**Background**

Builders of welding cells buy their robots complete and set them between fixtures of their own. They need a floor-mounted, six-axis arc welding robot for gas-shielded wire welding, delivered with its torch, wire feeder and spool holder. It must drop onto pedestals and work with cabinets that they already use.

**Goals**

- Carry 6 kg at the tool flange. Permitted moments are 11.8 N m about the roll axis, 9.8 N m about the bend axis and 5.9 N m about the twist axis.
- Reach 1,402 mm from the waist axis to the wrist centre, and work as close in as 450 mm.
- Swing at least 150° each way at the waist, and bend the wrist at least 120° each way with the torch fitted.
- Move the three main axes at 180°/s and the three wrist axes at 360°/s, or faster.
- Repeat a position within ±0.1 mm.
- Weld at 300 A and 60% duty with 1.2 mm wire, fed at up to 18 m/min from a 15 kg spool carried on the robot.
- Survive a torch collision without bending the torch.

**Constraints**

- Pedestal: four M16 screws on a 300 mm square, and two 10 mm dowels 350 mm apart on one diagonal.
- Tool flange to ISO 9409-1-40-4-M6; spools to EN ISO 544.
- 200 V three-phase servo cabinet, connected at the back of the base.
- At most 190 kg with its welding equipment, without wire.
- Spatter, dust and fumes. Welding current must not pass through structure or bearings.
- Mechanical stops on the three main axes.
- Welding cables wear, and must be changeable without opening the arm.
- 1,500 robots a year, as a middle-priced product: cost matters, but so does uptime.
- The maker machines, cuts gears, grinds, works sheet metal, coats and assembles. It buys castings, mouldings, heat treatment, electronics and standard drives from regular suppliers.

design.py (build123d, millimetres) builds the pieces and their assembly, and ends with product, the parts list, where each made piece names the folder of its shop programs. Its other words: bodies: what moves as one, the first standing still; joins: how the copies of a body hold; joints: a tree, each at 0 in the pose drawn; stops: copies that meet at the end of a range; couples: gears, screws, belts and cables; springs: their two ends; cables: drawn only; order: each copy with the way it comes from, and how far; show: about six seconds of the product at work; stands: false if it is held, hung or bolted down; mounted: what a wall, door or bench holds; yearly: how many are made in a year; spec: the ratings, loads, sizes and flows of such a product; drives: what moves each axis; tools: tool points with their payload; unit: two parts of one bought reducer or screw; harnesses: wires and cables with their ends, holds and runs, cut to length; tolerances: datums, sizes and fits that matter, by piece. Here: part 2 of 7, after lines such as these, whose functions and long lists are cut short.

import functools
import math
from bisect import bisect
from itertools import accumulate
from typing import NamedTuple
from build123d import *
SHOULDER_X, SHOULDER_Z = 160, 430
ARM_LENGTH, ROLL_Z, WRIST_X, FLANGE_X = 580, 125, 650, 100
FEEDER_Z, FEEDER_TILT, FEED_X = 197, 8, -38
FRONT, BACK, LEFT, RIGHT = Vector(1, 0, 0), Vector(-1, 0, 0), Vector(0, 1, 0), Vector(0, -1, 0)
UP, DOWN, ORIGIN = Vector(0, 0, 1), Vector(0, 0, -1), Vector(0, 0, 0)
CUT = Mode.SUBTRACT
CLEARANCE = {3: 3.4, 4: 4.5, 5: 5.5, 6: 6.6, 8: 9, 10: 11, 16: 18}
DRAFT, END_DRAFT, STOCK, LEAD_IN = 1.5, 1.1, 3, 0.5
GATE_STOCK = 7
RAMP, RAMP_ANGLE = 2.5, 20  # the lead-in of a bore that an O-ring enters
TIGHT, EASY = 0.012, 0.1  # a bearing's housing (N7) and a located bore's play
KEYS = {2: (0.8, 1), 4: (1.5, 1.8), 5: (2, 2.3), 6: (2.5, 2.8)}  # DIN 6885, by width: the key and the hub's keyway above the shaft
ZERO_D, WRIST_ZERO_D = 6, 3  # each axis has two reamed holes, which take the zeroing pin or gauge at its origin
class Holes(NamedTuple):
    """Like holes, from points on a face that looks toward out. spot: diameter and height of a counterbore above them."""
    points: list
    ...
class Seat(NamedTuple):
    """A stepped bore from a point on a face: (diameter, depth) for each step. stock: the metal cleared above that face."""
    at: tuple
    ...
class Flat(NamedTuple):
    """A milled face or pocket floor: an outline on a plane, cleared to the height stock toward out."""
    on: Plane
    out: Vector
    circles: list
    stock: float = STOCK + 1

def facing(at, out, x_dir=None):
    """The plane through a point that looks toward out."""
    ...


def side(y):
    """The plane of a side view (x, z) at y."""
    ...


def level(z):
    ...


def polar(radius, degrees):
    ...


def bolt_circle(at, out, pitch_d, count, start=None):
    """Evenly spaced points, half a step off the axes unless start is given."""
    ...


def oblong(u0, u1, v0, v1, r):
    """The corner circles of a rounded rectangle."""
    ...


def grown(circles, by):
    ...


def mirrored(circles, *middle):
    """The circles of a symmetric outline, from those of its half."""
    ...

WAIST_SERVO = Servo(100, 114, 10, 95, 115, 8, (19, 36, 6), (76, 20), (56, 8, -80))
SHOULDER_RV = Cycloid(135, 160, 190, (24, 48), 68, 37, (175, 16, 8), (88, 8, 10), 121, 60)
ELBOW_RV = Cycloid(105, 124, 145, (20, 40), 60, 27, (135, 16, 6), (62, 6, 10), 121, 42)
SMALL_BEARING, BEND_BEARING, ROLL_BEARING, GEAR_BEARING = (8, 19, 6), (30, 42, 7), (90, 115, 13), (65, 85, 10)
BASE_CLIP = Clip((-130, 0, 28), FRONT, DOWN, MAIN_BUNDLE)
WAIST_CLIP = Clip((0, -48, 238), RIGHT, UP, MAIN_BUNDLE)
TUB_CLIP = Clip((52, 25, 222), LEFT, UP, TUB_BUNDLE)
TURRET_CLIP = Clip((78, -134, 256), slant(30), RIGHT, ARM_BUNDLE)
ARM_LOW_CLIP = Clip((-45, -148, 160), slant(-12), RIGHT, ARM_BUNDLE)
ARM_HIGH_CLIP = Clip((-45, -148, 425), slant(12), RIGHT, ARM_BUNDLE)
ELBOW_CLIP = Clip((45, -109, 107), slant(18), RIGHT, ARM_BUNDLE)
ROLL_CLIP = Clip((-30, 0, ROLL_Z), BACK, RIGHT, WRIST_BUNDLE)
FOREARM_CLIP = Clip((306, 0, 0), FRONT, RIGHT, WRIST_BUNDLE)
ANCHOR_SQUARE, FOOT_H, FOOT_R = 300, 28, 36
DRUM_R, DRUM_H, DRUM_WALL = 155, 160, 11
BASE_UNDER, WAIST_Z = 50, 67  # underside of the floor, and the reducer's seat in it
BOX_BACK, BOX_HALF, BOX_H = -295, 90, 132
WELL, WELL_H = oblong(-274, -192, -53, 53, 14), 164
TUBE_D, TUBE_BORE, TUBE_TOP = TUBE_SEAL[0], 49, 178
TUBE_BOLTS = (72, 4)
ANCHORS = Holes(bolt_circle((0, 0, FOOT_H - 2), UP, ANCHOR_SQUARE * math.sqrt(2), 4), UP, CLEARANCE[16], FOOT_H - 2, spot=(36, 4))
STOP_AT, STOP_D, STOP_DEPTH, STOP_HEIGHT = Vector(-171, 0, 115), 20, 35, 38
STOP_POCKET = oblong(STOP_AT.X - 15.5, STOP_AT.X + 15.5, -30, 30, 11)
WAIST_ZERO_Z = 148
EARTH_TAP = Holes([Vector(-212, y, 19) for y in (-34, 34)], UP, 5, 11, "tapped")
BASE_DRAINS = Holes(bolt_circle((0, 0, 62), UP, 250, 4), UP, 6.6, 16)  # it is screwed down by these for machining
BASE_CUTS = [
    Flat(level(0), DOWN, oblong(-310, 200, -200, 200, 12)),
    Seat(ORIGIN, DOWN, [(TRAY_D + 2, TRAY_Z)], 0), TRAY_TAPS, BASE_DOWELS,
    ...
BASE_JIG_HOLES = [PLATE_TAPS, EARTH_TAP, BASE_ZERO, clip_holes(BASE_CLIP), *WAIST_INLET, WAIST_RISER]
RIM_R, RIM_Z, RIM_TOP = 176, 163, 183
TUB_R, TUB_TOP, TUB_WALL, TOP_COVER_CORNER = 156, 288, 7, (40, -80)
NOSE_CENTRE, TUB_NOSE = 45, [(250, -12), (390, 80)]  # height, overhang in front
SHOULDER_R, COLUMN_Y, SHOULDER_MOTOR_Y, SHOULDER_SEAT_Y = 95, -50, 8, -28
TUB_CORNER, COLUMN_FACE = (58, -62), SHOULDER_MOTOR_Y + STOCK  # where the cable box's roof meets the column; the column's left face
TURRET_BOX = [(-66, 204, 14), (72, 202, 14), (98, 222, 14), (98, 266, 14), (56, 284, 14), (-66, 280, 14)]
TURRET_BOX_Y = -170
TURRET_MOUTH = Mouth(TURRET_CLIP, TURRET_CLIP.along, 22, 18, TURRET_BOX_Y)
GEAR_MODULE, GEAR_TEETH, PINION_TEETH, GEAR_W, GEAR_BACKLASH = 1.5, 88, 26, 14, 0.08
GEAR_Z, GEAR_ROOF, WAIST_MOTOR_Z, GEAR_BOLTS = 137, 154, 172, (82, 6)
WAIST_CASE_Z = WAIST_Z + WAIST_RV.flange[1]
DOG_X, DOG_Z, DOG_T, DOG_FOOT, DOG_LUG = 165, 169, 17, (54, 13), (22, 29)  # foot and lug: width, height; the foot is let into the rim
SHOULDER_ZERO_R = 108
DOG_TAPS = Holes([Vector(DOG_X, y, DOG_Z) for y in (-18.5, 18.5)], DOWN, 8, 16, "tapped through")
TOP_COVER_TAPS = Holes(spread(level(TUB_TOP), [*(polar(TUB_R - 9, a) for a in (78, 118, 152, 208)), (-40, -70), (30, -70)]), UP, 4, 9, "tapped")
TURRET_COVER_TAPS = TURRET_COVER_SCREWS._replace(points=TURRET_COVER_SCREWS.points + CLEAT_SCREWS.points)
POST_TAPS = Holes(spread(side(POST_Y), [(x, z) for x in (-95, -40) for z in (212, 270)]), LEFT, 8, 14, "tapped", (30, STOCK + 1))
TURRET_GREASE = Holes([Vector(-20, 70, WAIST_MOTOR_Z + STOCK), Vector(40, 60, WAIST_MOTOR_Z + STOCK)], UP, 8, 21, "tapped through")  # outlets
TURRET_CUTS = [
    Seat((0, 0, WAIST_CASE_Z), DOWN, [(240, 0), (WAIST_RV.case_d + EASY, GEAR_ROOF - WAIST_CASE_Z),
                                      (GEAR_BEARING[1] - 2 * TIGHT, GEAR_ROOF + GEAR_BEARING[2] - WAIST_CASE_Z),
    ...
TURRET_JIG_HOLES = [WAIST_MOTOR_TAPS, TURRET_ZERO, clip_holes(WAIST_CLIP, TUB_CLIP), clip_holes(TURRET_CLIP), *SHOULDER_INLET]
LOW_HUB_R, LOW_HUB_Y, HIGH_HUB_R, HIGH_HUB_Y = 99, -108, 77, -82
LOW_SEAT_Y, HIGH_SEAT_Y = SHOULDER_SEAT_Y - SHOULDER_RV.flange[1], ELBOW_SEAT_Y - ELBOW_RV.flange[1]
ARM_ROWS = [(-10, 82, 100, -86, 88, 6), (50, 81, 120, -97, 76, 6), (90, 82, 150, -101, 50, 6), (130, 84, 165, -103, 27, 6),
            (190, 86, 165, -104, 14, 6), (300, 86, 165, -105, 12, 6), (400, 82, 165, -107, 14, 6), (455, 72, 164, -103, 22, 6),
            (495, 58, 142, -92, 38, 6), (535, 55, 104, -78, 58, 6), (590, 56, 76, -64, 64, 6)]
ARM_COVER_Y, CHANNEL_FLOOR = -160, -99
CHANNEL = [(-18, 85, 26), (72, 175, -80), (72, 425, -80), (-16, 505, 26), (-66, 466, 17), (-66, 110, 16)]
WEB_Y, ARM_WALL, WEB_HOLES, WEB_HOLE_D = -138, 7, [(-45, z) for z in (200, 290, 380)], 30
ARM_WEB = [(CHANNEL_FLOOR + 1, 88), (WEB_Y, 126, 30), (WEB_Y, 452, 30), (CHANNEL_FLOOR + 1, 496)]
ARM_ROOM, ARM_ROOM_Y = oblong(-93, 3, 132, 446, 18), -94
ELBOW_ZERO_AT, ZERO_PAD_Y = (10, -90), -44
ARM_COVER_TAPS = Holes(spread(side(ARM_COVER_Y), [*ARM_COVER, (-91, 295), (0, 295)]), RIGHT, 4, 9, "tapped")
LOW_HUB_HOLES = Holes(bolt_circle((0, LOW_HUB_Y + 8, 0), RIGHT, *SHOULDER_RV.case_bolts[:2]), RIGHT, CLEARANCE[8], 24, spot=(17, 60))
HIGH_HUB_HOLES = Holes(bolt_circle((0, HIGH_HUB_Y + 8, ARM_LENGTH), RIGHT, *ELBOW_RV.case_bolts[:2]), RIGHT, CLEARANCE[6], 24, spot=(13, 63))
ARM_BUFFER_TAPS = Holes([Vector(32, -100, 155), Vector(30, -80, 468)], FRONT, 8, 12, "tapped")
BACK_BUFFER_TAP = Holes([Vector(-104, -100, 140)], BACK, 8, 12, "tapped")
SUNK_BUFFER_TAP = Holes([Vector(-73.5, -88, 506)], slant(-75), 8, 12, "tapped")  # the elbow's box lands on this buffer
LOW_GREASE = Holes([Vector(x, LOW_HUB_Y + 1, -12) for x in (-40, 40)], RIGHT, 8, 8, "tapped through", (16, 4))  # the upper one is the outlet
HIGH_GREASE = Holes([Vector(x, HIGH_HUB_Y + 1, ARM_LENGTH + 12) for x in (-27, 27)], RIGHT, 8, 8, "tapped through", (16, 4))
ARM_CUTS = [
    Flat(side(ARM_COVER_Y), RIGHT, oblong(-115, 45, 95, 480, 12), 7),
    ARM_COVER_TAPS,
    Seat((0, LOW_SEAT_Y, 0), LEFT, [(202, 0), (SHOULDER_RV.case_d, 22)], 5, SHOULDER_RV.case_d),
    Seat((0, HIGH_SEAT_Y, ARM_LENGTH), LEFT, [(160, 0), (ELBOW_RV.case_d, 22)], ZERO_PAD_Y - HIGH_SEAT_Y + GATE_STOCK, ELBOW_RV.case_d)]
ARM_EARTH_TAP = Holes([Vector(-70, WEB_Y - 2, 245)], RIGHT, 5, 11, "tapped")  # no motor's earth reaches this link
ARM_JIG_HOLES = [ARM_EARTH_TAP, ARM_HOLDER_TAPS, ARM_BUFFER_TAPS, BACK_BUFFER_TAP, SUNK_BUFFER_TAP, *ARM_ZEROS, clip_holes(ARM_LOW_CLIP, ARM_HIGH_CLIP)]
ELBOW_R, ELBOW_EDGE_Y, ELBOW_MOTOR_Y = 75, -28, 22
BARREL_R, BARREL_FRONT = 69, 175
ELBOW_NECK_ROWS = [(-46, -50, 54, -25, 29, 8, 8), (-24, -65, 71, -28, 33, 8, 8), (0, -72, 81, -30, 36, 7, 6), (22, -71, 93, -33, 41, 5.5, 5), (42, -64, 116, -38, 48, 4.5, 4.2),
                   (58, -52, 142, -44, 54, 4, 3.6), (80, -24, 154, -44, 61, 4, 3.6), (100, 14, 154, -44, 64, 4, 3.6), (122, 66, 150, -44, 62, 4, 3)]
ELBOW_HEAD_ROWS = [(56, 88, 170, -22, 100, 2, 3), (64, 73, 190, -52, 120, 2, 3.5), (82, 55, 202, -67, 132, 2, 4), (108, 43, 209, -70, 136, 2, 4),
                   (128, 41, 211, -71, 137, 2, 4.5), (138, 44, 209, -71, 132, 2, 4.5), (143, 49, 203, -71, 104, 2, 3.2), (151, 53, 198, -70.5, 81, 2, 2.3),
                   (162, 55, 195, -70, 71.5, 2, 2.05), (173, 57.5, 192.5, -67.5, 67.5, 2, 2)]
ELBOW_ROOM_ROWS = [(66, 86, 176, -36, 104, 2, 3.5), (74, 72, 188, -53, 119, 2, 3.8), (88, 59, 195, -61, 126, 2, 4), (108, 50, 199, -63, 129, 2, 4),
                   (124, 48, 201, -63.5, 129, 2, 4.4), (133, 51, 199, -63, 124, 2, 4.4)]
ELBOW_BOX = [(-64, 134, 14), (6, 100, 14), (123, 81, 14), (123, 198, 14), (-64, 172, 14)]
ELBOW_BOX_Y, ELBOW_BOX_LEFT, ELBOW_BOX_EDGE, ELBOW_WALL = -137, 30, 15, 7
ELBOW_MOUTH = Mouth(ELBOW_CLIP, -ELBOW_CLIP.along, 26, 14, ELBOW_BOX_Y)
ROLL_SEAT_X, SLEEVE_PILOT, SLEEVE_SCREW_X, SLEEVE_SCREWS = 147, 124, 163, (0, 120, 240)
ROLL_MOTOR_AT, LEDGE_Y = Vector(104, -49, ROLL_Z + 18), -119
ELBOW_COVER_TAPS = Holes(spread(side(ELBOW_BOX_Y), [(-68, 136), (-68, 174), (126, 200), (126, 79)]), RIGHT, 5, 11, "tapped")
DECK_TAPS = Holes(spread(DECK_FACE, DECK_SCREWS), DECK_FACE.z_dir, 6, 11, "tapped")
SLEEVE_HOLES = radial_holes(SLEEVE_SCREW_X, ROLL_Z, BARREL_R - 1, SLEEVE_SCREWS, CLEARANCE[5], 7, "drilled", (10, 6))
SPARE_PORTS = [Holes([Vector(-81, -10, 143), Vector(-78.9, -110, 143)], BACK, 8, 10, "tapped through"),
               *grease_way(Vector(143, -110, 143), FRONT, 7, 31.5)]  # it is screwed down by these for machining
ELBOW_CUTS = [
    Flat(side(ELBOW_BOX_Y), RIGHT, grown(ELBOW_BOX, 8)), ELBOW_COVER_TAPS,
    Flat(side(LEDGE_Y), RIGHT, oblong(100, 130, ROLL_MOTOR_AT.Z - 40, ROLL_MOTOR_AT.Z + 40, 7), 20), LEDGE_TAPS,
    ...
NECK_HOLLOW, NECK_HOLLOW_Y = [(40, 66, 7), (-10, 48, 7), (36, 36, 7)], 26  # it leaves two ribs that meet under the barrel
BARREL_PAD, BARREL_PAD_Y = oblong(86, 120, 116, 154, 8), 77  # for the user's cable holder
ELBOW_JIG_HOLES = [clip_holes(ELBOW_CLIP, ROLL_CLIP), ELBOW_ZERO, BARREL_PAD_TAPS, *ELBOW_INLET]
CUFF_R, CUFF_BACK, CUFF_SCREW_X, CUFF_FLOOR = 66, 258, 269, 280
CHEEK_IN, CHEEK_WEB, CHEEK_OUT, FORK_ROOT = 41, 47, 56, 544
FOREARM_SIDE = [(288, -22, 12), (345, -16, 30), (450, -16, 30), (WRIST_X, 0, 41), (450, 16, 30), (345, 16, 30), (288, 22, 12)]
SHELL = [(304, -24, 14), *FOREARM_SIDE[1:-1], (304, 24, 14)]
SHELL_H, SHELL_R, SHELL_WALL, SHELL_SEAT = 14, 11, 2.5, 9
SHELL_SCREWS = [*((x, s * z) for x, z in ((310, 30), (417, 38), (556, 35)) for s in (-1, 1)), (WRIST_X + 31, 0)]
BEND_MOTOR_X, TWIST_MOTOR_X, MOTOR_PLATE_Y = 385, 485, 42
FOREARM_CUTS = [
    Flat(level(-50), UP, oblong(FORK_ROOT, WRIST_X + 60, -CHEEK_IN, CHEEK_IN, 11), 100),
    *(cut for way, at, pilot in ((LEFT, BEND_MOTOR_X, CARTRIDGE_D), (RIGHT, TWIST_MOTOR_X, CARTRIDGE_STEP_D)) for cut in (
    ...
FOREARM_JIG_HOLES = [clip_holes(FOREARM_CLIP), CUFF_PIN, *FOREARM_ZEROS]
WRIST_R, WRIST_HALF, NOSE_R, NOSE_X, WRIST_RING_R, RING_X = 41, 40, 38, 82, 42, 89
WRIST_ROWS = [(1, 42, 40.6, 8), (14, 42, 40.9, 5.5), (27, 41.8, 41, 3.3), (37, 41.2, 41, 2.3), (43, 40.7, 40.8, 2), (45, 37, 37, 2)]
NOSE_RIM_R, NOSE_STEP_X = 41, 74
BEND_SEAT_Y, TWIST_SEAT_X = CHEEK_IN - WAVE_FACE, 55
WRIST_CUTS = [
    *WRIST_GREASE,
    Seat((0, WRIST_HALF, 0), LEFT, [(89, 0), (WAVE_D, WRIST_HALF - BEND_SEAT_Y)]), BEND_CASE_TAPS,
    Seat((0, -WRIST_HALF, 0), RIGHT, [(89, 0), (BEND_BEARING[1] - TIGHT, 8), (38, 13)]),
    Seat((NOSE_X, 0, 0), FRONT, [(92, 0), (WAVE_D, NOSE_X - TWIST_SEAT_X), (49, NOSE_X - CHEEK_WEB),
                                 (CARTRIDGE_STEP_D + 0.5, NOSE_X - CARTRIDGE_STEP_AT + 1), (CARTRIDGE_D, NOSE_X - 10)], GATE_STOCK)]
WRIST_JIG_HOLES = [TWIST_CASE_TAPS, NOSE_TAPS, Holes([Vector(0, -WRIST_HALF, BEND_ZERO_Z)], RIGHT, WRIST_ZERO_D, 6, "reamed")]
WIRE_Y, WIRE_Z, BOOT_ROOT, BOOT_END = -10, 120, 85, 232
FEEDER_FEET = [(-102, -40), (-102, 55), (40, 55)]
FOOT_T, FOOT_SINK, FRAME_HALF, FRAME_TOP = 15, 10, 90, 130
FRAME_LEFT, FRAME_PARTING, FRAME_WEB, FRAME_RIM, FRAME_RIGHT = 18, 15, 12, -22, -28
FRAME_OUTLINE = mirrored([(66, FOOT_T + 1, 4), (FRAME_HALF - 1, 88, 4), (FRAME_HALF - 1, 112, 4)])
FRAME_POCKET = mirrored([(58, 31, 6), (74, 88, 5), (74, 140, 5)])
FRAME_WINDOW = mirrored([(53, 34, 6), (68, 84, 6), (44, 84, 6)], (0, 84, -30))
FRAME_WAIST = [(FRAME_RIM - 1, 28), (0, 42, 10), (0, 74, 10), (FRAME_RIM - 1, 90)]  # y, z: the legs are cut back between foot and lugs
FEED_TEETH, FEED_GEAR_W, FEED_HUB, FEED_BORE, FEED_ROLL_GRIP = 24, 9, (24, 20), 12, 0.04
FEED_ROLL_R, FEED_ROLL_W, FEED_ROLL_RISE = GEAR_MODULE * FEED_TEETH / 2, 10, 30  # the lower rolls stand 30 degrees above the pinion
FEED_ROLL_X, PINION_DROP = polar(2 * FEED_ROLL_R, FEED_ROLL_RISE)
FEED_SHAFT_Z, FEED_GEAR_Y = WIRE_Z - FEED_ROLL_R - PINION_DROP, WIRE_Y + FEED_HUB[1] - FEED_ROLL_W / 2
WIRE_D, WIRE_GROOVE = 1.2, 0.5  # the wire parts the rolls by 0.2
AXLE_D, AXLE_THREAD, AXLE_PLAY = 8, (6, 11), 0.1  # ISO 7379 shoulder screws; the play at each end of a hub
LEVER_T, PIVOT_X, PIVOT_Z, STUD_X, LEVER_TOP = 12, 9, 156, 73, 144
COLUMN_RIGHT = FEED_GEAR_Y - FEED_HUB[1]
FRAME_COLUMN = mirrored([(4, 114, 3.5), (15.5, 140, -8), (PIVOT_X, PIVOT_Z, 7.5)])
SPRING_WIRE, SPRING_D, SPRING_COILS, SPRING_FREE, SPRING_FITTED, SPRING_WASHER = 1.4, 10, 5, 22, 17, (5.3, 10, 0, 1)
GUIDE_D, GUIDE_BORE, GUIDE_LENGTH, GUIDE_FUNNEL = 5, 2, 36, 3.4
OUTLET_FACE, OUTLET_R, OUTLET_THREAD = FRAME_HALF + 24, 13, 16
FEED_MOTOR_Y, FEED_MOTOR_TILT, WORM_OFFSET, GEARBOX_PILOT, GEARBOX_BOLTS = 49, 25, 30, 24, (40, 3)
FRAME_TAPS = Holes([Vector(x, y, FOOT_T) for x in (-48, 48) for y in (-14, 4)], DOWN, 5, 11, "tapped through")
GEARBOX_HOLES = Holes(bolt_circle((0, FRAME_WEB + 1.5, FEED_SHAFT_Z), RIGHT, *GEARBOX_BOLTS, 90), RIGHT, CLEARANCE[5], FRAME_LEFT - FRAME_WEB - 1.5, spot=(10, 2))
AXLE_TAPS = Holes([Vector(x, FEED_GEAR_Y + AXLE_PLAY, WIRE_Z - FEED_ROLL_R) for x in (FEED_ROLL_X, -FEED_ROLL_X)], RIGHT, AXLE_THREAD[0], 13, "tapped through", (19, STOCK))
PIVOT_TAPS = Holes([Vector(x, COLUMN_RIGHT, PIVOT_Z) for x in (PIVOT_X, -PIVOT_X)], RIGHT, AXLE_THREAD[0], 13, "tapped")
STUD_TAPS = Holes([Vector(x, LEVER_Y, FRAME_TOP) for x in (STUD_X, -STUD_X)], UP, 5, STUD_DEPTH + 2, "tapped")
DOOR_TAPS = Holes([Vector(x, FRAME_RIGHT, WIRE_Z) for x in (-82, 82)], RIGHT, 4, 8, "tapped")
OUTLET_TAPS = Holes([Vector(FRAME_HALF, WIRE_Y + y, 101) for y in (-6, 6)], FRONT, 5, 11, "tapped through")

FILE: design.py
VALVE_TAPS = Holes([Vector(84, FRAME_LEFT, z) for z in (90, 106)], LEFT, 4, 9, "tapped")
COUPLING_TAP = Holes([Vector(-FRAME_HALF, WIRE_Y, WIRE_Z)], BACK, 8, 9, "tapped", (18, STOCK + 1))
GUIDE_SEATS = [Holes([Vector(way.X * x, WIRE_Y, WIRE_Z)], way, GUIDE_D + EASY, depth, "reamed")
               for way, x, depth in ((FRONT, FRAME_HALF, 28), (BACK, FRAME_HALF, 28), (FRONT, 8, 16))]
FRAME_CUTS = [
    Flat(side(FRAME_LEFT), LEFT, oblong(-110, 110, -10, 180, 12)), Seat((0, FRAME_LEFT, FEED_SHAFT_Z), LEFT, [(GEARBOX_PILOT, FRAME_LEFT - FRAME_WEB + 1)], 0), VALVE_TAPS,
    Flat(side(FRAME_RIGHT), RIGHT, oblong(-110, 110, 95, 145, 11)), Flat(side(COLUMN_RIGHT), RIGHT, oblong(-24, 24, 104, 172, 7)),
    GEARBOX_HOLES, AXLE_TAPS, PIVOT_TAPS, DOOR_TAPS,
    Flat(level(FOOT_T), DOWN, oblong(-85, 85, -35, 35, 11), GATE_STOCK), FRAME_TAPS,
    Flat(Plane.YZ.offset(FRAME_HALF), FRONT, oblong(-40, 35, 60, 145, 11)), OUTLET_TAPS, COUPLING_TAP]
FRAME_JIG_HOLES = [STUD_TAPS, *GUIDE_SEATS]


# ================================================================ features
def wrapped(circles):
    """The way of a band laid anticlockwise round circles (u, v, r): start, middle and end of the arc on each. A negative r is a hollow."""
    normals = [math.atan2(b[1] - a[1], b[0] - a[0]) - math.acos((a[2] - b[2]) / math.dist(a[:2], b[:2]))
               for a, b in zip(circles, circles[1:] + circles[:1])]
    arcs = []
    for k, (u, v, r) in enumerate(circles):
        sweep = (normals[k] - normals[k - 1]) % math.tau - (math.tau if r < 0 else 0)
        arcs.append([(u + r * math.cos(normals[k - 1] + f * sweep), v + r * math.sin(normals[k - 1] + f * sweep)) for f in (0, 0.5, 1)])
    return arcs


def outline(circles, on=Plane.XY):
    """A sketch of arcs joined by their tangents."""
    arcs = wrapped(circles)
    with BuildSketch(on) as sketch:
        with BuildLine():
            for arc, following in zip(arcs, arcs[1:] + arcs[:1]):
                ThreePointArc(*arc)
                Line(arc[2], following[0])
        make_face()
    return sketch.sketch


def polygon(points, on=Plane.XY):
    """A sketch through points (u, v), rounded where one has a radius as well."""
    with BuildSketch(on) as sketch:
        with BuildLine():
            Polyline(*(p[:2] for p in points), close=True)
        make_face()
        for u, v, r in (p for p in points if len(p) == 3):
            fillet(sketch.vertices().sort_by_distance((u, v, 0))[0], r)
    return sketch.sketch


def turn(profile, on=Plane.XY, mode=Mode.ADD):
    """Revolves a half section (radius, height) about the plane's normal."""
    revolve(polygon(profile, Plane(on.origin, x_dir=on.x_dir, z_dir=-on.y_dir)), Axis(on.origin, on.z_dir), mode=mode)


def drum(profile, on, pull, rounded=0):
    """A round body that lies in a mould's parting: its ends slope away from there for draft. rounded: the radius at its far end."""
    low, high, r = min(p[1] for p in profile), max(p[1] for p in profile), max(p[0] for p in profile) + 1
    drop = r * math.tan(math.radians(END_DRAFT))
    with BuildPart() as body:
        turn(profile, facing(on.origin, on.z_dir, pull) if rounded else on)
        extrude(polygon([(0, low), (r, low + drop), (r, high - drop), (0, high), (-r, high - drop), (-r, low + drop)],
                        facing(on.origin, pull.cross(on.z_dir), pull)), r, both=True, mode=Mode.INTERSECT)
        if rounded:
            fillet([e for e in body.edges().filter_by(GeomType.ELLIPSE) if on.to_local_coords(e @ 0.5).Z > high - drop], rounded)
    add(body.part)


def pad(circles, on, out, height, taper=0, mode=Mode.ADD):
    """Extrudes an outline toward out; it narrows by the draft angle taper."""
    face = outline(circles, on).face()
    extrude(face if face.normal_at().dot(out) > 0 else -face, height, taper=taper, mode=mode)


def rounded_pad(circles, on, out, height, taper, radius):
    """A pad whose far edge is blended."""
    with BuildPart() as body:
        pad(circles, on, out, height, taper)
        fillet(body.faces().sort_by(Axis(ORIGIN, out))[-1].edges(), radius)
    add(body.part)


def boss(at, out, d, depth, mode=Mode.ADD):
    """A drafted boss, with its top at a point."""
    turn([(0, 0), (d / 2, 0), (d / 2 + depth * math.tan(math.radians(2)), -depth), (0, -depth)], facing(at, out), mode)


def block(x, y, z, mode=Mode.ADD):
    """A box between pairs of limits."""
    extrude(polygon([(x[0], y[0]), (x[1], y[0]), (x[1], y[1]), (x[0], y[1])], level(z[0])), z[1] - z[0], dir=UP, mode=mode)


def ring(inner_d, outer_d, z0, z1):
    return [(inner_d / 2, z0), (outer_d / 2, z0), (outer_d / 2, z1), (inner_d / 2, z1)]


def cut_profile(cut):
    """The half section of what a seat or a hole takes away."""
    if isinstance(cut, Seat):
        points, top = [(0, cut.stock)], cut.stock
        for d, depth in cut.steps:
            wide, deep = (RAMP * math.tan(math.radians(RAMP_ANGLE)), RAMP) if d == cut.sealed else (LEAD_IN, LEAD_IN)
            points += [(d / 2 + wide, top), (d / 2, top - deep)] if depth and depth + top > 2 * LEAD_IN else [(d / 2, top)]
            points.append((d / 2, top := -depth))
        return points + [(0, top)]
    points = [(0, cut.spot[1]), (cut.spot[0] / 2, cut.spot[1]), (cut.spot[0] / 2, 0)] if cut.spot else [(0, 0)]
    points += [(cut.d / 2, 0), (cut.d / 2, -cut.depth)]
    if cut.kind != "tapped":
        return points + [(0, -cut.depth - 0.3 * cut.d * (cut.kind == "passage"))]
    core, bottom = (cut.d - cut.pitch) / 2, -cut.depth - 3 * cut.pitch
    return points + [(core, -cut.depth), (core, bottom), (0, bottom - 0.36 * core)]


def cutter(cut):
    with BuildPart() as tool:
        turn(cut_profile(cut), Plane.XY.rotated((0, 0, 10)))
    return tool.part


def machine(*cuts):
    """Cuts faces, seats and holes from the piece in hand."""
    for cut in cuts:
        if isinstance(cut, Flat):
            pad(cut.circles, cut.on, cut.out, cut.stock, mode=CUT)
        else:
            tool = cutter(cut)
            add([facing(at, cut.out).location * tool for at in ([cut.at] if isinstance(cut, Seat) else cut.points)], mode=CUT, clean=False)


def through(points, d, top, depth=None, kind="drilled", spot=()):
    """Holes down from the level top, at points (x, y)."""
    return Holes([Vector(*tuple(p)[:2], top) for p in points], UP, d, depth or top, kind, spot)


def circle_of(pitch_d, count):
    return bolt_circle(ORIGIN, UP, pitch_d, count)


def section(x, y0, y1, z0, z1, *fullness):
    """A rounded outline across x, widest on the parting z = 0 and drafted both ways from it. Each half may have a fullness of its own."""
    y, half, edges = (y0 + y1) / 2, (y1 - y0) / 2, []
    turns = [k * math.pi / 400 for k in range(401)]
    for high, power in ((z1, fullness[-1]), (z0, fullness[0])):
        rise = [abs(math.sin(t)) ** (2 / power) if 0 < k < 400 else 0 for k, t in enumerate(turns)]
        lean = math.tan(math.radians(DRAFT)) * abs(high)
        fine = [Vector(x, y + (half - lean * r) * math.copysign(abs(math.cos(t)) ** (2 / power), math.cos(t)), high * r) for t, r in zip(turns, rise)]
        run = [0, *accumulate((b - a).length for a, b in zip(fine, fine[1:]))]
        spots = [(bisect(run, s := run[-1] * k / 12) - 1, s) for k in range(1, 12)]
        points = [fine[0], *(fine[i] + (fine[i + 1] - fine[i]) * ((s - run[i]) / (run[i + 1] - run[i])) for i, s in spots), fine[-1]]
        ways = [Vector(0, -lean, way * high).normalized() * (run[-1] / 12) for way in (1, -1)]
        edges.append(Edge.make_spline(points, ways, parameters=list(range(13)), scale=False))
    return Wire(edges)


def sculpt(rows, on, count=20, flare=0):
    """Lofts a flowing body through rows, taken at even steps on curves that never overshoot them. flare crowds the sections where it widens fast."""
    steps = [math.hypot(b[0] - a[0], flare * math.dist(a[1:5], b[1:5])) for a, b in zip(rows, rows[1:])]
    rates = [[(v - u) / h for u, v in zip(a, b)] for a, b, h in zip(rows, rows[1:], steps)]
    slopes = [rates[0], *([2 * p * q / (p + q) if p * q > 0 else 0 for p, q in zip(a, b)] for a, b in zip(rates, rates[1:])), rates[-1]]
    sections, run = [], [0, *accumulate(steps)]
    for i in range(count):
        s = i * run[-1] / (count - 1)
        k = min(bisect(run, s), len(steps)) - 1
        t, h = (s - run[k]) / steps[k], steps[k]
        row = [(1 + 2 * t) * (1 - t) ** 2 * a + t * (1 - t) ** 2 * h * p + t * t * (3 - 2 * t) * b + t * t * (t - 1) * h * q
               for a, b, p, q in zip(rows[k], rows[k + 1], slopes[k], slopes[k + 1])]
        sections.append(on * section(*row))
    add(Solid.make_loft(sections))


def flange_section(thickness, radius, angle, tail, on):
    """A bend that leaves a sheet's upper edge at the plane's origin along +u and curls toward -v, and its straight tail."""
    centre, way = Vector(0, -radius - thickness), Vector(*polar(1, -angle))
    outer, inner = ([centre + Vector(*polar(r, 90 - f * angle)) for f in (0, 0.5, 1)] for r in (radius + thickness, radius))
    with BuildSketch(on) as sketch:
        with BuildLine():
            ThreePointArc(*outer)
            Polyline(outer[2], outer[2] + way * tail, inner[2] + way * tail, inner[2])
            ThreePointArc(*inner)
            Line(inner[0], outer[0])
        make_face()
    return sketch.sketch


def tooth_half_angle(radius, module, teeth, backlash):
    """Half the angle that a 20 degree involute tooth takes up at a radius, in degrees."""
    pitch_r, pressure = module * teeth / 2, math.radians(20)
    rolled = math.acos(min(pitch_r * math.cos(pressure) / radius, 1))
    return math.degrees((math.pi * module / 2 - backlash) / (2 * pitch_r) + math.tan(pressure) - pressure - math.tan(rolled) + rolled)


def spur_outline(teeth):
    root, pitch, tip = (GEAR_MODULE * (teeth / 2 + k) for k in (-1.25, 0, 1))
    radii = [root, (2 * root + pitch) / 3, (root + 2 * pitch) / 3, pitch, (pitch + tip) / 2, tip]
    flanks = [[polar(r, k * 360 / teeth + hand * tooth_half_angle(r, GEAR_MODULE, teeth, GEAR_BACKLASH)) for r in radii[::-hand]]
              for k in range(teeth) for hand in (-1, 1)]
    edges = [edge for flank, following in zip(flanks, flanks[1:] + flanks[:1])
             for edge in (Edge.make_spline([Vector(p) for p in flank]), Edge.make_line(flank[-1], following[0]))]
    return Face(Wire(edges))


# ================================================================ castings
# Each has its outside as cast, with stock on the faces that are machined, and its cores with their prints.
@functools.cache
def base_outside():
    corner, waist = ANCHOR_SQUARE / 2 * math.sqrt(2), 120
    with BuildPart() as casting:
        for angle in (45, 135, 225, 315):
            pad([(*polar(waist, angle), 60), (*polar(corner, angle), FOOT_R + 2)], level(-STOCK), UP, FOOT_H + STOCK, 4)
        fillet(casting.edges().group_by(Axis.Z)[-1], 5)
        turn([(0, -STOCK), (DRUM_R + 12, -STOCK), (DRUM_R + 11, 20, 5), (DRUM_R + 2, 22, 3), (DRUM_R - 1, DRUM_H, 3), (0, DRUM_H)])
        rounded_pad(oblong(BOX_BACK - 6, -100, -BOX_HALF - 2, BOX_HALF + 2, 10), level(-STOCK), UP, BOX_H + STOCK, DRAFT, 5)
        pad(grown(WELL, 1), level(BOX_H - 1), UP, WELL_H + STOCK - BOX_H + 1, DRAFT)
        pad(oblong(DRUM_R, DRUM_R + 17, -9, 9, 4), level(-STOCK), UP, 17 + STOCK, 4)  # it marks the front
        inner = DRUM_R - DRUM_WALL
        turn([(0, WAIST_Z), (70, WAIST_Z), (71, WAIST_Z + 6), (84, WAIST_Z + 6), (87, 62, 4), (inner - 2, 62, 8), (inner + 1, DRUM_H + 1), (0, DRUM_H + 1)], mode=CUT)
        pad(oblong(78, inner + 4, -11, 11, 4), level(60), UP, 8, 10)  # rib over the grease passage
    return casting.part


@functools.cache
def base_core():
    """The room under the floor, the cable tunnel, the connector box and the battery well"""
    with BuildPart() as core:
        turn([(0, -30), (143, -30), (144, -STOCK), (142, BASE_UNDER - 2, 8), (24, BASE_UNDER - 2), (23, 95), (0, 95)])
        pad(oblong(-55, 55, 12, 46, 8), Plane.YZ.offset(-120), BACK, 60)
        pad(oblong(-64, 64, 10, 121, 8), Plane.YZ.offset(-160), BACK, 150)
        pad(grown(WELL, -8.5), level(110), UP, 85, DRAFT)
        pad(grown(STOP_POCKET, 9), level(BOX_H - 8), DOWN, STOP_DEPTH + 19, 2, CUT)
        boss(BASE_CLIP.foot, DOWN, 16, 12, CUT)
        for at in EARTH_TAP.points:
            boss(at, UP, 16, 10, CUT)
    return core.part


def make_base():
    with BuildPart() as base:
        add(base_outside())
        add(base_core(), mode=CUT)
        machine(*BASE_CUTS, ANCHORS, BASE_DRAINS, *BASE_JIG_HOLES)
    return base.part


def cable_mouth(mouth):
    extrude(outline(mouth.notch, mouth.plane(8)), 50, dir=mouth.way, mode=CUT)


def tub(radius, floor, above):
    """The turret's round tub, whose front overhangs and rises toward the shoulder."""
    with BuildPart() as body:
        turn(ring(0, 2 * radius, floor, 360), facing(ORIGIN, UP, RIGHT))
        turn([(0, TUB_NOSE[0][0]), *((radius - NOSE_CENTRE + overhang, z) for z, overhang in TUB_NOSE), (0, TUB_NOSE[-1][0])], facing((NOSE_CENTRE, 0, 0), UP, BACK))
        top = TUB_TOP + above
        sky = polygon([(-200, top), (105, top, 120), (300, top + 92), (300, 450), (-200, 450)], side(0))
        for way in (LEFT, RIGHT):
            extrude(sky, 250, dir=way + DOWN * math.tan(math.radians(1.2)), mode=CUT)
        extrude(polygon([(100, -200), (106, COLUMN_Y + 3), (300, COLUMN_Y + 3), (300, -200)]), 450, dir=UP, mode=CUT)
    return body.part


@functools.cache
def turret_outside():
    column = [(75, 178, 10), (150, 178, 10), (221, 244, -60), (SHOULDER_X, SHOULDER_Z, SHOULDER_R)]
    with BuildPart() as casting:
        add(tub(TUB_R, RIM_TOP - 10, 5))
        rounded_pad(grown(column, 1), side(0), RIGHT, 2 - COLUMN_Y, DRAFT, 7)
        pad(grown(column, 1), side(0), LEFT, COLUMN_FACE, 8)
        pad(grown(TURRET_BOX, 3.4), side(0), RIGHT, STOCK - TURRET_BOX_Y, END_DRAFT)
        rounded_pad([(104, 240, 19.5), (152, 255, 19.5)], side(0), RIGHT, 118, 2, 6)  # the lower arm's buffer lands here, just past its range
        for way, depth in ((RIGHT, -COLUMN_Y - 2), (LEFT, 4)):
            pad([(SHOULDER_X, SHOULDER_Z + SHOULDER_ZERO_R, 10), (SHOULDER_X, SHOULDER_Z + 80, 20)], side(0), way, depth, 2)  # lug for the zeroing pin
        for radius, low, high, rounded in ((114, WAIST_CASE_Z - 5, RIM_Z, 0), (139, 151, RIM_Z + 8, 0), (RIM_R, RIM_Z - 1, RIM_TOP + 1, 6)):
            drum(ring(0, 2 * radius, low, high), Plane.XY, LEFT, rounded)
        cable_mouth(TURRET_MOUTH)
        for at in POST_TAPS.points:
            boss(at + LEFT * 2, LEFT, 24, 58)
    return casting.part


@functools.cache
def turret_core():
    """The tub and cable box as one room, the gear case below it, and the shoulder's bore"""
    floor = WAIST_MOTOR_Z + STOCK
    with BuildPart() as core:
        add(tub(TUB_R - TUB_WALL, floor, 30))
        block((-200, 200), (-200, TUB_CORNER[1]), (TUB_TOP - TUB_WALL - 2, 450), CUT)
        block((94, 300), (-200, COLUMN_Y + 8), (0, 450), CUT)
        block((TUB_CORNER[0], 300), (-70, COLUMN_FACE), (TUB_TOP - 12, 450), CUT)
        block((134, 300), (-70, COLUMN_FACE), (0, 450), CUT)
        pad(grown(TURRET_BOX, -TUB_WALL), side(-96), RIGHT, 105, END_DRAFT)
        for at in TURRET_COVER_TAPS.points:
            boss(at + RIGHT * STOCK, RIGHT, 13, 24, CUT)
        for at in TOP_COVER_TAPS.points:
            boss(at + UP * 16, UP, 12, 34, CUT)
        for clip in (WAIST_CLIP, TUB_CLIP):
            boss(clip.foot, UP, 14, 55, CUT)
        foot = TURRET_CLIP.foot
        pad([(foot.X, foot.Z, 8), (foot.X + 14, foot.Z - 4, 8)], side(foot.Y), LEFT, 20, mode=CUT)
        turn([(0, 85), (87, 87), (87, GEAR_ROOF - STOCK, 5), (30, GEAR_ROOF - STOCK), (30, floor + 1), (0, floor + 1)])
        turn([(0, -30), (50, -30), (51, 7), (16, 7), (16, 31), (64, 31), (64, 34), (78, 34), (77, 75), (0, 75)], facing((SHOULDER_X, 0, SHOULDER_Z), RIGHT))
    return core.part


def make_turret():
    with BuildPart() as turret:
        add(turret_outside())
        add(turret_core(), mode=CUT)
        machine(*TURRET_CUTS, TURRET_GREASE, *TURRET_JIG_HOLES)
    return turret.part


@functools.cache
def lower_arm_outside():
    with BuildPart() as casting:
        sculpt(ARM_ROWS, Plane(ORIGIN, x_dir=UP, z_dir=FRONT), 28)
        for z, r, seat, face in ((0, LOW_HUB_R, -LOW_SEAT_Y, -LOW_HUB_Y), (ARM_LENGTH, HIGH_HUB_R, -HIGH_SEAT_Y, -HIGH_HUB_Y)):
            drum(ring(0, 2 * r, seat - 4.5, face + 1), facing((0, 0, z), RIGHT), FRONT, 5)
        for stops in (ARM_BUFFER_TAPS, BACK_BUFFER_TAP):
            for at in stops.points:
                turn([(0, 0), (15, 0), (17.2, -abs(at.X)), (0, -abs(at.X) - 14)], facing(at, stops.out))
        for at in (p for p in ARM_COVER_TAPS.points if p.X < -1):  # pads for the cover's rear screws
            pad(oblong(ARM_COVER_Y - 3, ARM_COVER_Y + 18, at.Z - 7, at.Z + 7, 2.5), Plane.YZ.offset(-50), BACK, -45 - at.X, 2)
        turn([(0, 0), (17, 0), (29, 38), (0, 38)], facing(SUNK_BUFFER_TAP.points[0], SUNK_BUFFER_TAP.out), CUT)
        zero_z = ARM_LENGTH + ELBOW_ZERO_AT[1]
        for way, depth in ((FRONT, 20), (BACK, 8)):
            pad(oblong(-80, ZERO_PAD_Y, zero_z - 12, zero_z + 8, 3), Plane.YZ, way, depth, 2)  # pad for the zeroing pin
    return casting.part


@functools.cache
def lower_arm_core():
    """The cable channel, the box behind it, and the rooms for the two reducers"""
    with BuildPart() as room:
        pad(ARM_ROOM, side(ARM_ROOM_Y), RIGHT, ARM_ROOM_Y - WEB_Y - ARM_WALL)
        fillet(room.edges().group_by(Axis.Y)[-1], 15)
        fillet(room.edges().group_by(Axis.Y)[0], 4)
    with BuildPart() as core:
        pad(CHANNEL, side(CHANNEL_FLOOR), RIGHT, 80)
        fillet(core.edges().group_by(Axis.Y)[-1], 8)
        turn(ring(0, 2 * LOW_HUB_R, 0, 112), facing(ORIGIN, RIGHT), CUT)
        extrude(polygon(ARM_WEB, Plane.YZ), 120, both=True, mode=CUT)
        add(room.part)
        for x, z in WEB_HOLES:
            turn(ring(0, WEB_HOLE_D, -1, ARM_WALL + 1), facing((x, WEB_Y, z), LEFT))
        for foot in (ARM_LOW_CLIP.foot, ARM_HIGH_CLIP.foot, *ARM_EARTH_TAP.points):
            boss(foot, RIGHT, 14, 18, CUT)
        boss(BACK_BUFFER_TAP.points[0] + FRONT * 24, FRONT, 24, 20, CUT)
        for z, unit, seat in ((0, SHOULDER_RV, -LOW_SEAT_Y), (ARM_LENGTH, ELBOW_RV, -HIGH_SEAT_Y)):
            r = unit.case_d / 2 - STOCK
            drum(ring(0, 2 * r, seat - 32, seat + 24.5), facing((0, 0, z), RIGHT), FRONT)
    return core.part


def make_lower_arm():
    with BuildPart() as arm:
        add(lower_arm_outside())
        add(lower_arm_core(), mode=CUT)
        machine(*ARM_CUTS, LOW_HUB_HOLES, HIGH_HUB_HOLES, LOW_GREASE, HIGH_GREASE, *ARM_JIG_HOLES)
    return arm.part

@functools.cache
def elbow_housing_outside():
    with BuildPart() as casting:
        pad(grown(ELBOW_BOX, 3), side(0), RIGHT, STOCK - ELBOW_BOX_Y, 1.2)
        rounded_pad(grown(ELBOW_BOX, 3), side(0), LEFT, ELBOW_BOX_LEFT, 1.2, ELBOW_BOX_EDGE)
        sculpt(ELBOW_HEAD_ROWS, facing(ORIGIN, RIGHT), 26, 0.5)
        sculpt(ELBOW_NECK_ROWS, Plane(ORIGIN, x_dir=UP, z_dir=LEFT), 20, 0.5)
        turn([(0, ELBOW_EDGE_Y - 2), (ELBOW_R - 1, ELBOW_EDGE_Y - 2), (ELBOW_R, 0), (ELBOW_R - 2, 36, 9), (60, 36), (56, ELBOW_MOTOR_Y + 2), (0, ELBOW_MOTOR_Y + 2)],
             facing(ORIGIN, LEFT, DOWN))
        drum(ring(0, 2 * BARREL_R, ROLL_SEAT_X, BARREL_FRONT + 4), facing((0, 0, ROLL_Z), FRONT), LEFT)
        for way, depth in ((RIGHT, -ZERO_PAD_Y - 4), (LEFT, 10)):
            pad([(*ELBOW_ZERO_AT, 10), (8, -64, 16)], side(0), way, depth, 2)  # lug for the zeroing pin
        rounded_pad(grown(BARREL_PAD, 3), side(BARREL_PAD_Y - 24), LEFT, 24, 8, 3)
        pad(NECK_HOLLOW, side(NECK_HOLLOW_Y), LEFT, 40, -14, CUT)
        cable_mouth(ELBOW_MOUTH)
    return casting.part


@functools.cache
def elbow_housing_core():
    """The cable box, open to the roll reducer's seat, and the elbow's bore"""
    with BuildPart() as core:
        pad(grown(ELBOW_BOX, 2.5 - ELBOW_WALL), side(ELBOW_BOX_LEFT - ELBOW_WALL), RIGHT, 190, END_DRAFT)
        fillet(core.edges().group_by(Axis.Y)[-1], ELBOW_BOX_EDGE - ELBOW_WALL)
        sculpt(ELBOW_ROOM_ROWS, facing(ORIGIN, RIGHT), 10, 0.5)
        for at in ELBOW_COVER_TAPS.points:
            boss(at + RIGHT * STOCK, RIGHT, 15, 24, CUT)
        for at in DECK_TAPS.points:
            boss(at - DECK_TAPS.out * 18, -DECK_TAPS.out, 16, 16, CUT)
        pad(oblong(112, 140, ROLL_MOTOR_AT.Z - 30, ROLL_MOTOR_AT.Z + 30, 5), side(LEDGE_Y - 2), LEFT, 20, mode=CUT)
        pad([(-64, 121, 8), (-8, 94, 8)], side(-116), LEFT, 56, mode=CUT)  # behind the rear buffer's landing
        foot = ELBOW_CLIP.foot
        pad([(foot.X, foot.Z, 8), (foot.X + 14, foot.Z - 22, 6)], side(foot.Y), LEFT, 19, mode=CUT)
        boss(ROLL_CLIP.foot, RIGHT, 14, 22, CUT)
        turn(ring(0, 54, 120, 160), facing((0, 0, ROLL_Z), FRONT))
        drum([(0, ROLL_SEAT_X + 2), (52, ROLL_SEAT_X + 2), (58, 156), (58, 207), (0, 207)], facing((0, 0, ROLL_Z), FRONT), LEFT)
        turn([(0, -60), (36, -60), (37, -9), (12, -9), (12, 13), (49, 13), (49, 16), (61, 16), (60, 60), (0, 60)], facing(ORIGIN, RIGHT))
    return core.part


def make_elbow_housing():
    with BuildPart() as housing:
        add(elbow_housing_outside())
        add(elbow_housing_core(), mode=CUT)
        machine(*ELBOW_CUTS, *SPARE_PORTS, *SLEEVE_HOLES, *ELBOW_JIG_HOLES)
    return housing.part


@functools.cache
def forearm_outside():
    with BuildPart() as casting:
        for way in (LEFT, RIGHT):
            pad(grown(FOREARM_SIDE, 1.5), side(0), way, CHEEK_OUT + 2, DRAFT)
        drum([(0, CUFF_BACK - 4), (CUFF_R, CUFF_BACK - 4), (CUFF_R, 284, 10), (52, 304, 40), (42, 345), (0, 345)], facing(ORIGIN, FRONT), LEFT)
    return casting.part


@functools.cache
def forearm_core():
    """The motor room with its four windows and the cuff's bore, and the gap of the fork"""
    with BuildPart() as core:
        pad([(304, -22, 10), (345, -28, 12), (524, -26, 12), (524, 26, 12), (345, 28, 12), (304, 22, 10)], side(-34), LEFT, 68)
        fillet(core.edges().group_by(Axis.Y)[0] + core.edges().group_by(Axis.Y)[-1], 4)
        boss(FOREARM_CLIP.foot, RIGHT, 16, 34, CUT)
        for way in (LEFT, RIGHT):
            pad(oblong(336, 534, -31, 31, 9), side(way.Y * (MOTOR_PLATE_Y + 2)), way, 35, DRAFT)
            for x in (BEND_MOTOR_X, TWIST_MOTOR_X):
                pad(oblong(x - 34, x + 34, -33, 33, 8), side(way.Y * 25), way, 50, END_DRAFT)
        pad(oblong(297, BEND_MOTOR_X, -22, 22, 8), side(-24), RIGHT, 50, END_DRAFT)  # to reach clip and plugs
        pad(oblong(BEND_MOTOR_X + 47, TWIST_MOTOR_X, -28, 28, 8), side(24), LEFT, 50, END_DRAFT)
        drum([(0, 228), (42, 228), (42, CUFF_FLOOR - STOCK, 3), (30, CUFF_FLOOR - STOCK), (30, 300), (0, 300)], facing(ORIGIN, FRONT), LEFT)
        pad(oblong(FORK_ROOT + 2, WRIST_X + 65, 2 - CHEEK_IN, CHEEK_IN - 2, 11), level(-55), UP, 110)
    return core.part


def make_forearm():
    with BuildPart() as forearm:
        add(forearm_outside())
        add(forearm_core(), mode=CUT)
        machine(*FOREARM_CUTS, *FOREARM_JIG_HOLES)
    return forearm.part


@functools.cache
def wrist_body_outside():
    with BuildPart() as casting:
        drum(ring(0, 2 * WRIST_R, -WRIST_HALF - STOCK, WRIST_HALF + STOCK), facing(ORIGIN, LEFT, BACK), UP)
        sculpt([(x, -y, y, -z, z, fullness) for x, y, z, fullness in WRIST_ROWS], Plane.XY, 18, 1.5)
        drum([(0, 20), (NOSE_R, 20), (NOSE_R, NOSE_STEP_X - 1.5), (NOSE_RIM_R, NOSE_STEP_X), (NOSE_RIM_R, NOSE_X + STOCK), (0, NOSE_X + STOCK)], facing(ORIGIN, FRONT), UP)
    return casting.part


@functools.cache
def wrist_body_core():
    """Both reducers' rooms and the mitre gears' chamber"""
    with BuildPart() as core:
        drum([(0, -66), (17, -66), (17, -29), (33, -27, 6), (33, 6, 6), (17, 8), (17, BEND_SEAT_Y + 2), (33, BEND_SEAT_Y + 2, 3), (33, 70), (0, 70)],
             facing(ORIGIN, LEFT, BACK), UP)
        drum([(0, 20), (12, 20), (12, 49), (22, 49, 3), (22, 57), (33, 57, 3), (33, 110), (0, 110)], facing(ORIGIN, FRONT), UP)
    return core.part


def make_wrist_body():
    with BuildPart() as wrist:
        add(wrist_body_outside())
        add(wrist_body_core(), mode=CUT)
        machine(*WRIST_CUTS, *WRIST_JIG_HOLES)
    return wrist.part


@functools.cache
def feeder_frame_outside():
    parting, behind = side(FRAME_PARTING), FRAME_LEFT + 2 - FRAME_PARTING
    lugs = [oblong(*sorted((hand * 64, hand * (FRAME_HALF + 2.5))), 108, FRAME_TOP + 0.8, 4) for hand in (-1, 1)]
    with BuildPart() as casting:
        pad(FRAME_OUTLINE, parting, RIGHT, FRAME_PARTING - FRAME_RIM, DRAFT)
        pad(FRAME_OUTLINE, parting, LEFT, behind, DRAFT)
        pad(FRAME_POCKET, side(FRAME_WEB), RIGHT, 40, -DRAFT, CUT)
        extrude(polygon(FRAME_WAIST, Plane.YZ), 100, both=True, mode=CUT)
        for way in (LEFT, RIGHT):
            pad(FRAME_WINDOW, parting, way, 6, -3, CUT)
        for circles, y in (*((lug, FRAME_RIGHT) for lug in lugs), (FRAME_COLUMN, COLUMN_RIGHT)):
            pad(circles, parting, RIGHT, FRAME_PARTING - y + 2, DRAFT)
            pad(circles, parting, LEFT, behind, DRAFT)
        for at in AXLE_TAPS.points:
            boss(at + RIGHT * 2, RIGHT, 16, 10)
    return casting.part


def make_feeder_frame():
    with BuildPart() as frame:
        add(feeder_frame_outside())
        machine(*FRAME_CUTS, *FRAME_JIG_HOLES)
    return frame.part


@functools.cache
def forearm_cover_outside():
    with BuildPart() as shell:
        extrude(outline(SHELL), SHELL_H, dir=UP, taper=4)
        fillet(shell.edges().group_by(Axis.Z)[-1], SHELL_R)
        for x, y in SHELL_SCREWS:
            turn([(0, SHELL_SEAT), (4.2, SHELL_SEAT, 0.6), (4.6, SHELL_H + 1), (0, SHELL_H + 1)], facing((x, y, 0), UP), CUT)
    return shell.part


@functools.cache
def forearm_cover_room():
    with BuildPart() as room:
        extrude(outline(grown(SHELL, -SHELL_WALL)), SHELL_H - SHELL_WALL, dir=UP, taper=4)
        fillet(room.edges().group_by(Axis.Z)[-1], SHELL_R - SHELL_WALL)
        for x, y in SHELL_SCREWS:
            pad([(x, y, 5.5), (x + 8 * (y == 0), 1.25 * y, 8)], Plane.XY, UP, SHELL_H, -4, CUT)
            boss((x, y, SHELL_SEAT), UP, CLEARANCE[4], SHELL_SEAT)
    return room.part


def make_forearm_cover():
    with BuildPart() as cover:
        add(forearm_cover_outside())
        add(forearm_cover_room(), mode=CUT)
    return cover.part


# ================================================================ turned and milled pieces
# Half sections as (radius, height). Pilots are a little under their bores.
CABLE_TUBE = [(TUBE_BORE / 2 + 3, BASE_UNDER - 5), (41.5, BASE_UNDER - 5), (42, BASE_UNDER - 4.5), (42, BASE_UNDER), (TUBE_D / 2 - 0.02, BASE_UNDER),
              (TUBE_D / 2 - 0.02, TUBE_TOP - 3), (TUBE_D / 2 - 1, TUBE_TOP), (TUBE_BORE / 2 + 1, TUBE_TOP), (TUBE_BORE / 2, TUBE_TOP - 2),
              (TUBE_BORE / 2, BASE_UNDER - 2)]
CABLE_TUBE_CUTS = [Holes(bolt_circle((0, 0, BASE_UNDER - 5), DOWN, *TUBE_BOLTS), DOWN, CLEARANCE[5], 5)]


def make_cable_tube():
    with BuildPart() as tube:
        turn(CABLE_TUBE)
        machine(*CABLE_TUBE_CUTS)
    return tube.part


def gear_blank(teeth, bore, width, hub=()):
    tip, r = GEAR_MODULE * (teeth / 2 + 1), bore / 2
    top = hub[1] if hub else width
    neck = [(hub[0] / 2, width), (hub[0] / 2, top - LEAD_IN), (hub[0] / 2 - LEAD_IN, top)] if hub else []
    return [(r + LEAD_IN, 0), (tip, 0), (tip, width), *neck, (r + LEAD_IN, top), (r, top - LEAD_IN), (r, LEAD_IN)]


CENTRE_GEAR = gear_blank(GEAR_TEETH, GEAR_BEARING[0] + 1, GEAR_W)
CENTRE_GEAR_CUTS = [through(circle_of(*GEAR_BOLTS), CLEARANCE[5], GEAR_W - 7, spot=(10, 7))]
PINION = gear_blank(PINION_TEETH, WAIST_SERVO.shaft[0], GEAR_W + 2, (32, 30))
PINION_CUTS = [Holes([Vector(-16, 0, 23)], BACK, 5, 7, "tapped through")]


def make_centre_gear():
    with BuildPart() as gear:
        extrude(spur_outline(GEAR_TEETH), GEAR_W, dir=UP)
        turn([(0, 0), CENTRE_GEAR[0], *CENTRE_GEAR[:-4:-1], (0, GEAR_W)], mode=CUT)
        machine(*CENTRE_GEAR_CUTS)
    return gear.part


def make_waist_pinion():
    bore, _, key = WAIST_SERVO.shaft
    with BuildPart() as pinion:
        extrude(spur_outline(PINION_TEETH), GEAR_W + 2, dir=UP)
        turn([(0, GEAR_W + 2), *PINION[3:6], (0, PINION[5][1])])
        turn([(0, 0), PINION[0], *PINION[:-4:-1], (0, PINION[5][1])], mode=CUT)
        block((0, bore / 2 + KEYS[key][1]), (-key / 2, key / 2), (0, PINION[5][1]), CUT)
        machine(*PINION_CUTS)
    return pinion.part


FEED_GEAR = gear_blank(FEED_TEETH, FEED_BORE, FEED_GEAR_W, FEED_HUB)
GROOVE_Z = FEED_HUB[1] - FEED_ROLL_W / 2
FEED_PINION_TAP = Holes([Vector(FEED_HUB[0] / 2, 0, GROOVE_Z)], FRONT, 5, 7, "tapped through")
FEED_ROLL_BORE_R = (FEED_HUB[0] - FEED_ROLL_GRIP) / 2
FEED_ROLL = [(FEED_ROLL_BORE_R + LEAD_IN, FEED_GEAR_W), (15, FEED_GEAR_W), *((r, FEED_HUB[1] - FEED_ROLL_W) for r in (15, FEED_ROLL_R)), (FEED_ROLL_R, FEED_HUB[1] - LEAD_IN),
             (FEED_ROLL_R - LEAD_IN, FEED_HUB[1]), (FEED_ROLL_BORE_R + LEAD_IN, FEED_HUB[1]), (FEED_ROLL_BORE_R, FEED_HUB[1] - LEAD_IN), (FEED_ROLL_BORE_R, FEED_GEAR_W + LEAD_IN)]


def make_feed_gear():
    with BuildPart() as gear:
        extrude(spur_outline(FEED_TEETH), FEED_GEAR_W, dir=UP)
        turn([(0, FEED_GEAR_W), *FEED_GEAR[3:6], (0, FEED_HUB[1])])
        turn([(0, 0), FEED_GEAR[0], *FEED_GEAR[:-4:-1], (0, FEED_HUB[1])], mode=CUT)
    return gear.part


def make_feed_pinion():
    with BuildPart() as pinion:
        add(make_feed_gear())
        machine(FEED_PINION_TAP)
    return pinion.part


def make_feed_roll():
    with BuildPart() as roll:
        turn(FEED_ROLL)
        with Locations((0, 0, GROOVE_Z)):
            Torus(FEED_ROLL_R - WIRE_GROOVE + WIRE_D / 2, WIRE_D / 2, mode=CUT)
    return roll.part


def make_guide_tube():
    with BuildPart() as tube:
        turn([*ring(GUIDE_BORE, GUIDE_D, 0, GUIDE_LENGTH)[:3], (GUIDE_FUNNEL / 2, GUIDE_LENGTH), (GUIDE_BORE / 2, GUIDE_LENGTH - (GUIDE_FUNNEL - GUIDE_BORE) / 2)])
    return tube.part


PRESSURE_LEVER = [(PIVOT_X, PIVOT_Z, 8), (FEED_ROLL_X, WIRE_Z + FEED_ROLL_R, 9), (STUD_X + 7, LEVER_TOP - 7, 2), (STUD_X + 7, LEVER_TOP - 2, 2), (48, LEVER_TOP + 14, -14)]
LEVER_CUTS = [Holes([Vector(PIVOT_X, LEVER_T / 2, PIVOT_Z)], LEFT, AXLE_D, LEVER_T + 1, "reamed"),
              Holes([Vector(FEED_ROLL_X, LEVER_T / 2, WIRE_Z + FEED_ROLL_R)], LEFT, AXLE_THREAD[0], LEVER_T, "tapped through")]
LEVER_EYE = through([(STUD_X, 0)], 7, LEVER_TOP, 12)


def make_pressure_lever():
    with BuildPart() as lever:
        pad(PRESSURE_LEVER, side(-LEVER_T / 2), LEFT, LEVER_T)
        machine(*LEVER_CUTS, LEVER_EYE)
    return lever.part


# The welding current enters the torch cable here, so that none of it passes the frame.
TORCH_SOCKET = [(WIRE_Y + 3 - OUTLET_R, 77, 3), (WIRE_Y + OUTLET_R - 3, 77, 3), (WIRE_Y, WIRE_Z, OUTLET_R)]
TERMINAL_TAP = Holes([Vector((FRAME_HALF + OUTLET_FACE) / 2, WIRE_Y - OUTLET_R, 86)], RIGHT, 8, 14, "tapped")
OUTLET_HOLES = Holes([Vector(OUTLET_FACE, p.Y, p.Z) for p in OUTLET_TAPS.points], FRONT, CLEARANCE[5], OUTLET_FACE - FRAME_HALF)
TORCH_SOCKET_CUTS = [OUTLET_HOLES, Holes([Vector(OUTLET_FACE, WIRE_Y, WIRE_Z)], FRONT, OUTLET_THREAD, OUTLET_HOLES.depth, "tapped through")]


def make_torch_socket():
    with BuildPart() as socket:
        pad(TORCH_SOCKET, Plane.YZ.offset(FRAME_HALF), FRONT, OUTLET_HOLES.depth)
        machine(*TORCH_SOCKET_CUTS, TERMINAL_TAP)
    return socket.part


FOOT_HOLES = through([(x - FEED_X, y) for x, y in FEEDER_FEET], CLEARANCE[6], FOOT_T)
FOOT_EARS = [(p.X, p.Y, 10) for p in FOOT_HOLES.points]
FEEDER_FOOT = [FOOT_EARS[0], (66, -16, 10), FOOT_EARS[2], (36, 46, -22), (-24, 46, -22), FOOT_EARS[1]]
# The frame is live, so the heads of its screws are sunk clear of the bracket
FOOT_SINKS = Holes([Vector(p.X, p.Y, FOOT_SINK) for p in FRAME_TAPS.points], DOWN, CLEARANCE[5], FOOT_T - FOOT_SINK, spot=(10, FOOT_SINK))


def make_feeder_foot():
    with BuildPart() as foot:
        pad(FEEDER_FOOT, Plane.XY, UP, FOOT_T)
        machine(FOOT_HOLES, FOOT_SINKS)
    return foot.part


DOOR_T = 3


def make_feeder_door():
    with BuildPart() as door:
        pad(mirrored([(60, 66, 10), (82, 112, 7), (82, 140, 7)]), Plane.XY, UP, DOOR_T)
        machine(through(in_side_view(DOOR_TAPS), CLEARANCE[4], DOOR_T))
    return door.part


def make_pressure_spring():
    with BuildPart() as spring:
        turn(ring(SPRING_D - 2 * SPRING_WIRE, SPRING_D, 0, SPRING_FITTED))
    return spring.part


STOP_DOG = oblong(-DOG_T / 2, DOG_T / 2, 0.02 - DOG_FOOT[0] / 2, DOG_FOOT[0] / 2 - 0.02, 1)
STOP_DOG_CUTS = [*(Flat(level(DOG_FOOT[1]), UP, oblong(-20, 20, *sorted((hand * DOG_LUG[0] / 2, hand * 36)), 7), DOG_LUG[1] - DOG_FOOT[1]) for hand in (-1, 1)),
                 through([(0, p.Y) for p in DOG_TAPS.points], CLEARANCE[8], DOG_FOOT[1] - 8, spot=(14, 8))]
DOG_ZERO = Holes([Vector(DOG_T / 2, 0, DOG_Z - WAIST_ZERO_Z)], FRONT, ZERO_D, DOG_T, "reamed")


def make_stop_dog():
    with BuildPart() as dog:
        pad(STOP_DOG, Plane.XY, UP, DOG_LUG[1])
        machine(*STOP_DOG_CUTS, DOG_ZERO)
    return dog.part


STOP_PIN = [(0, -STOP_DEPTH), (STOP_D / 2 - 1, -STOP_DEPTH), (STOP_D / 2 - 0.02, 1 - STOP_DEPTH), (STOP_D / 2 - 0.02, STOP_HEIGHT - 1),
            (STOP_D / 2 - 1, STOP_HEIGHT), (0, STOP_HEIGHT)]
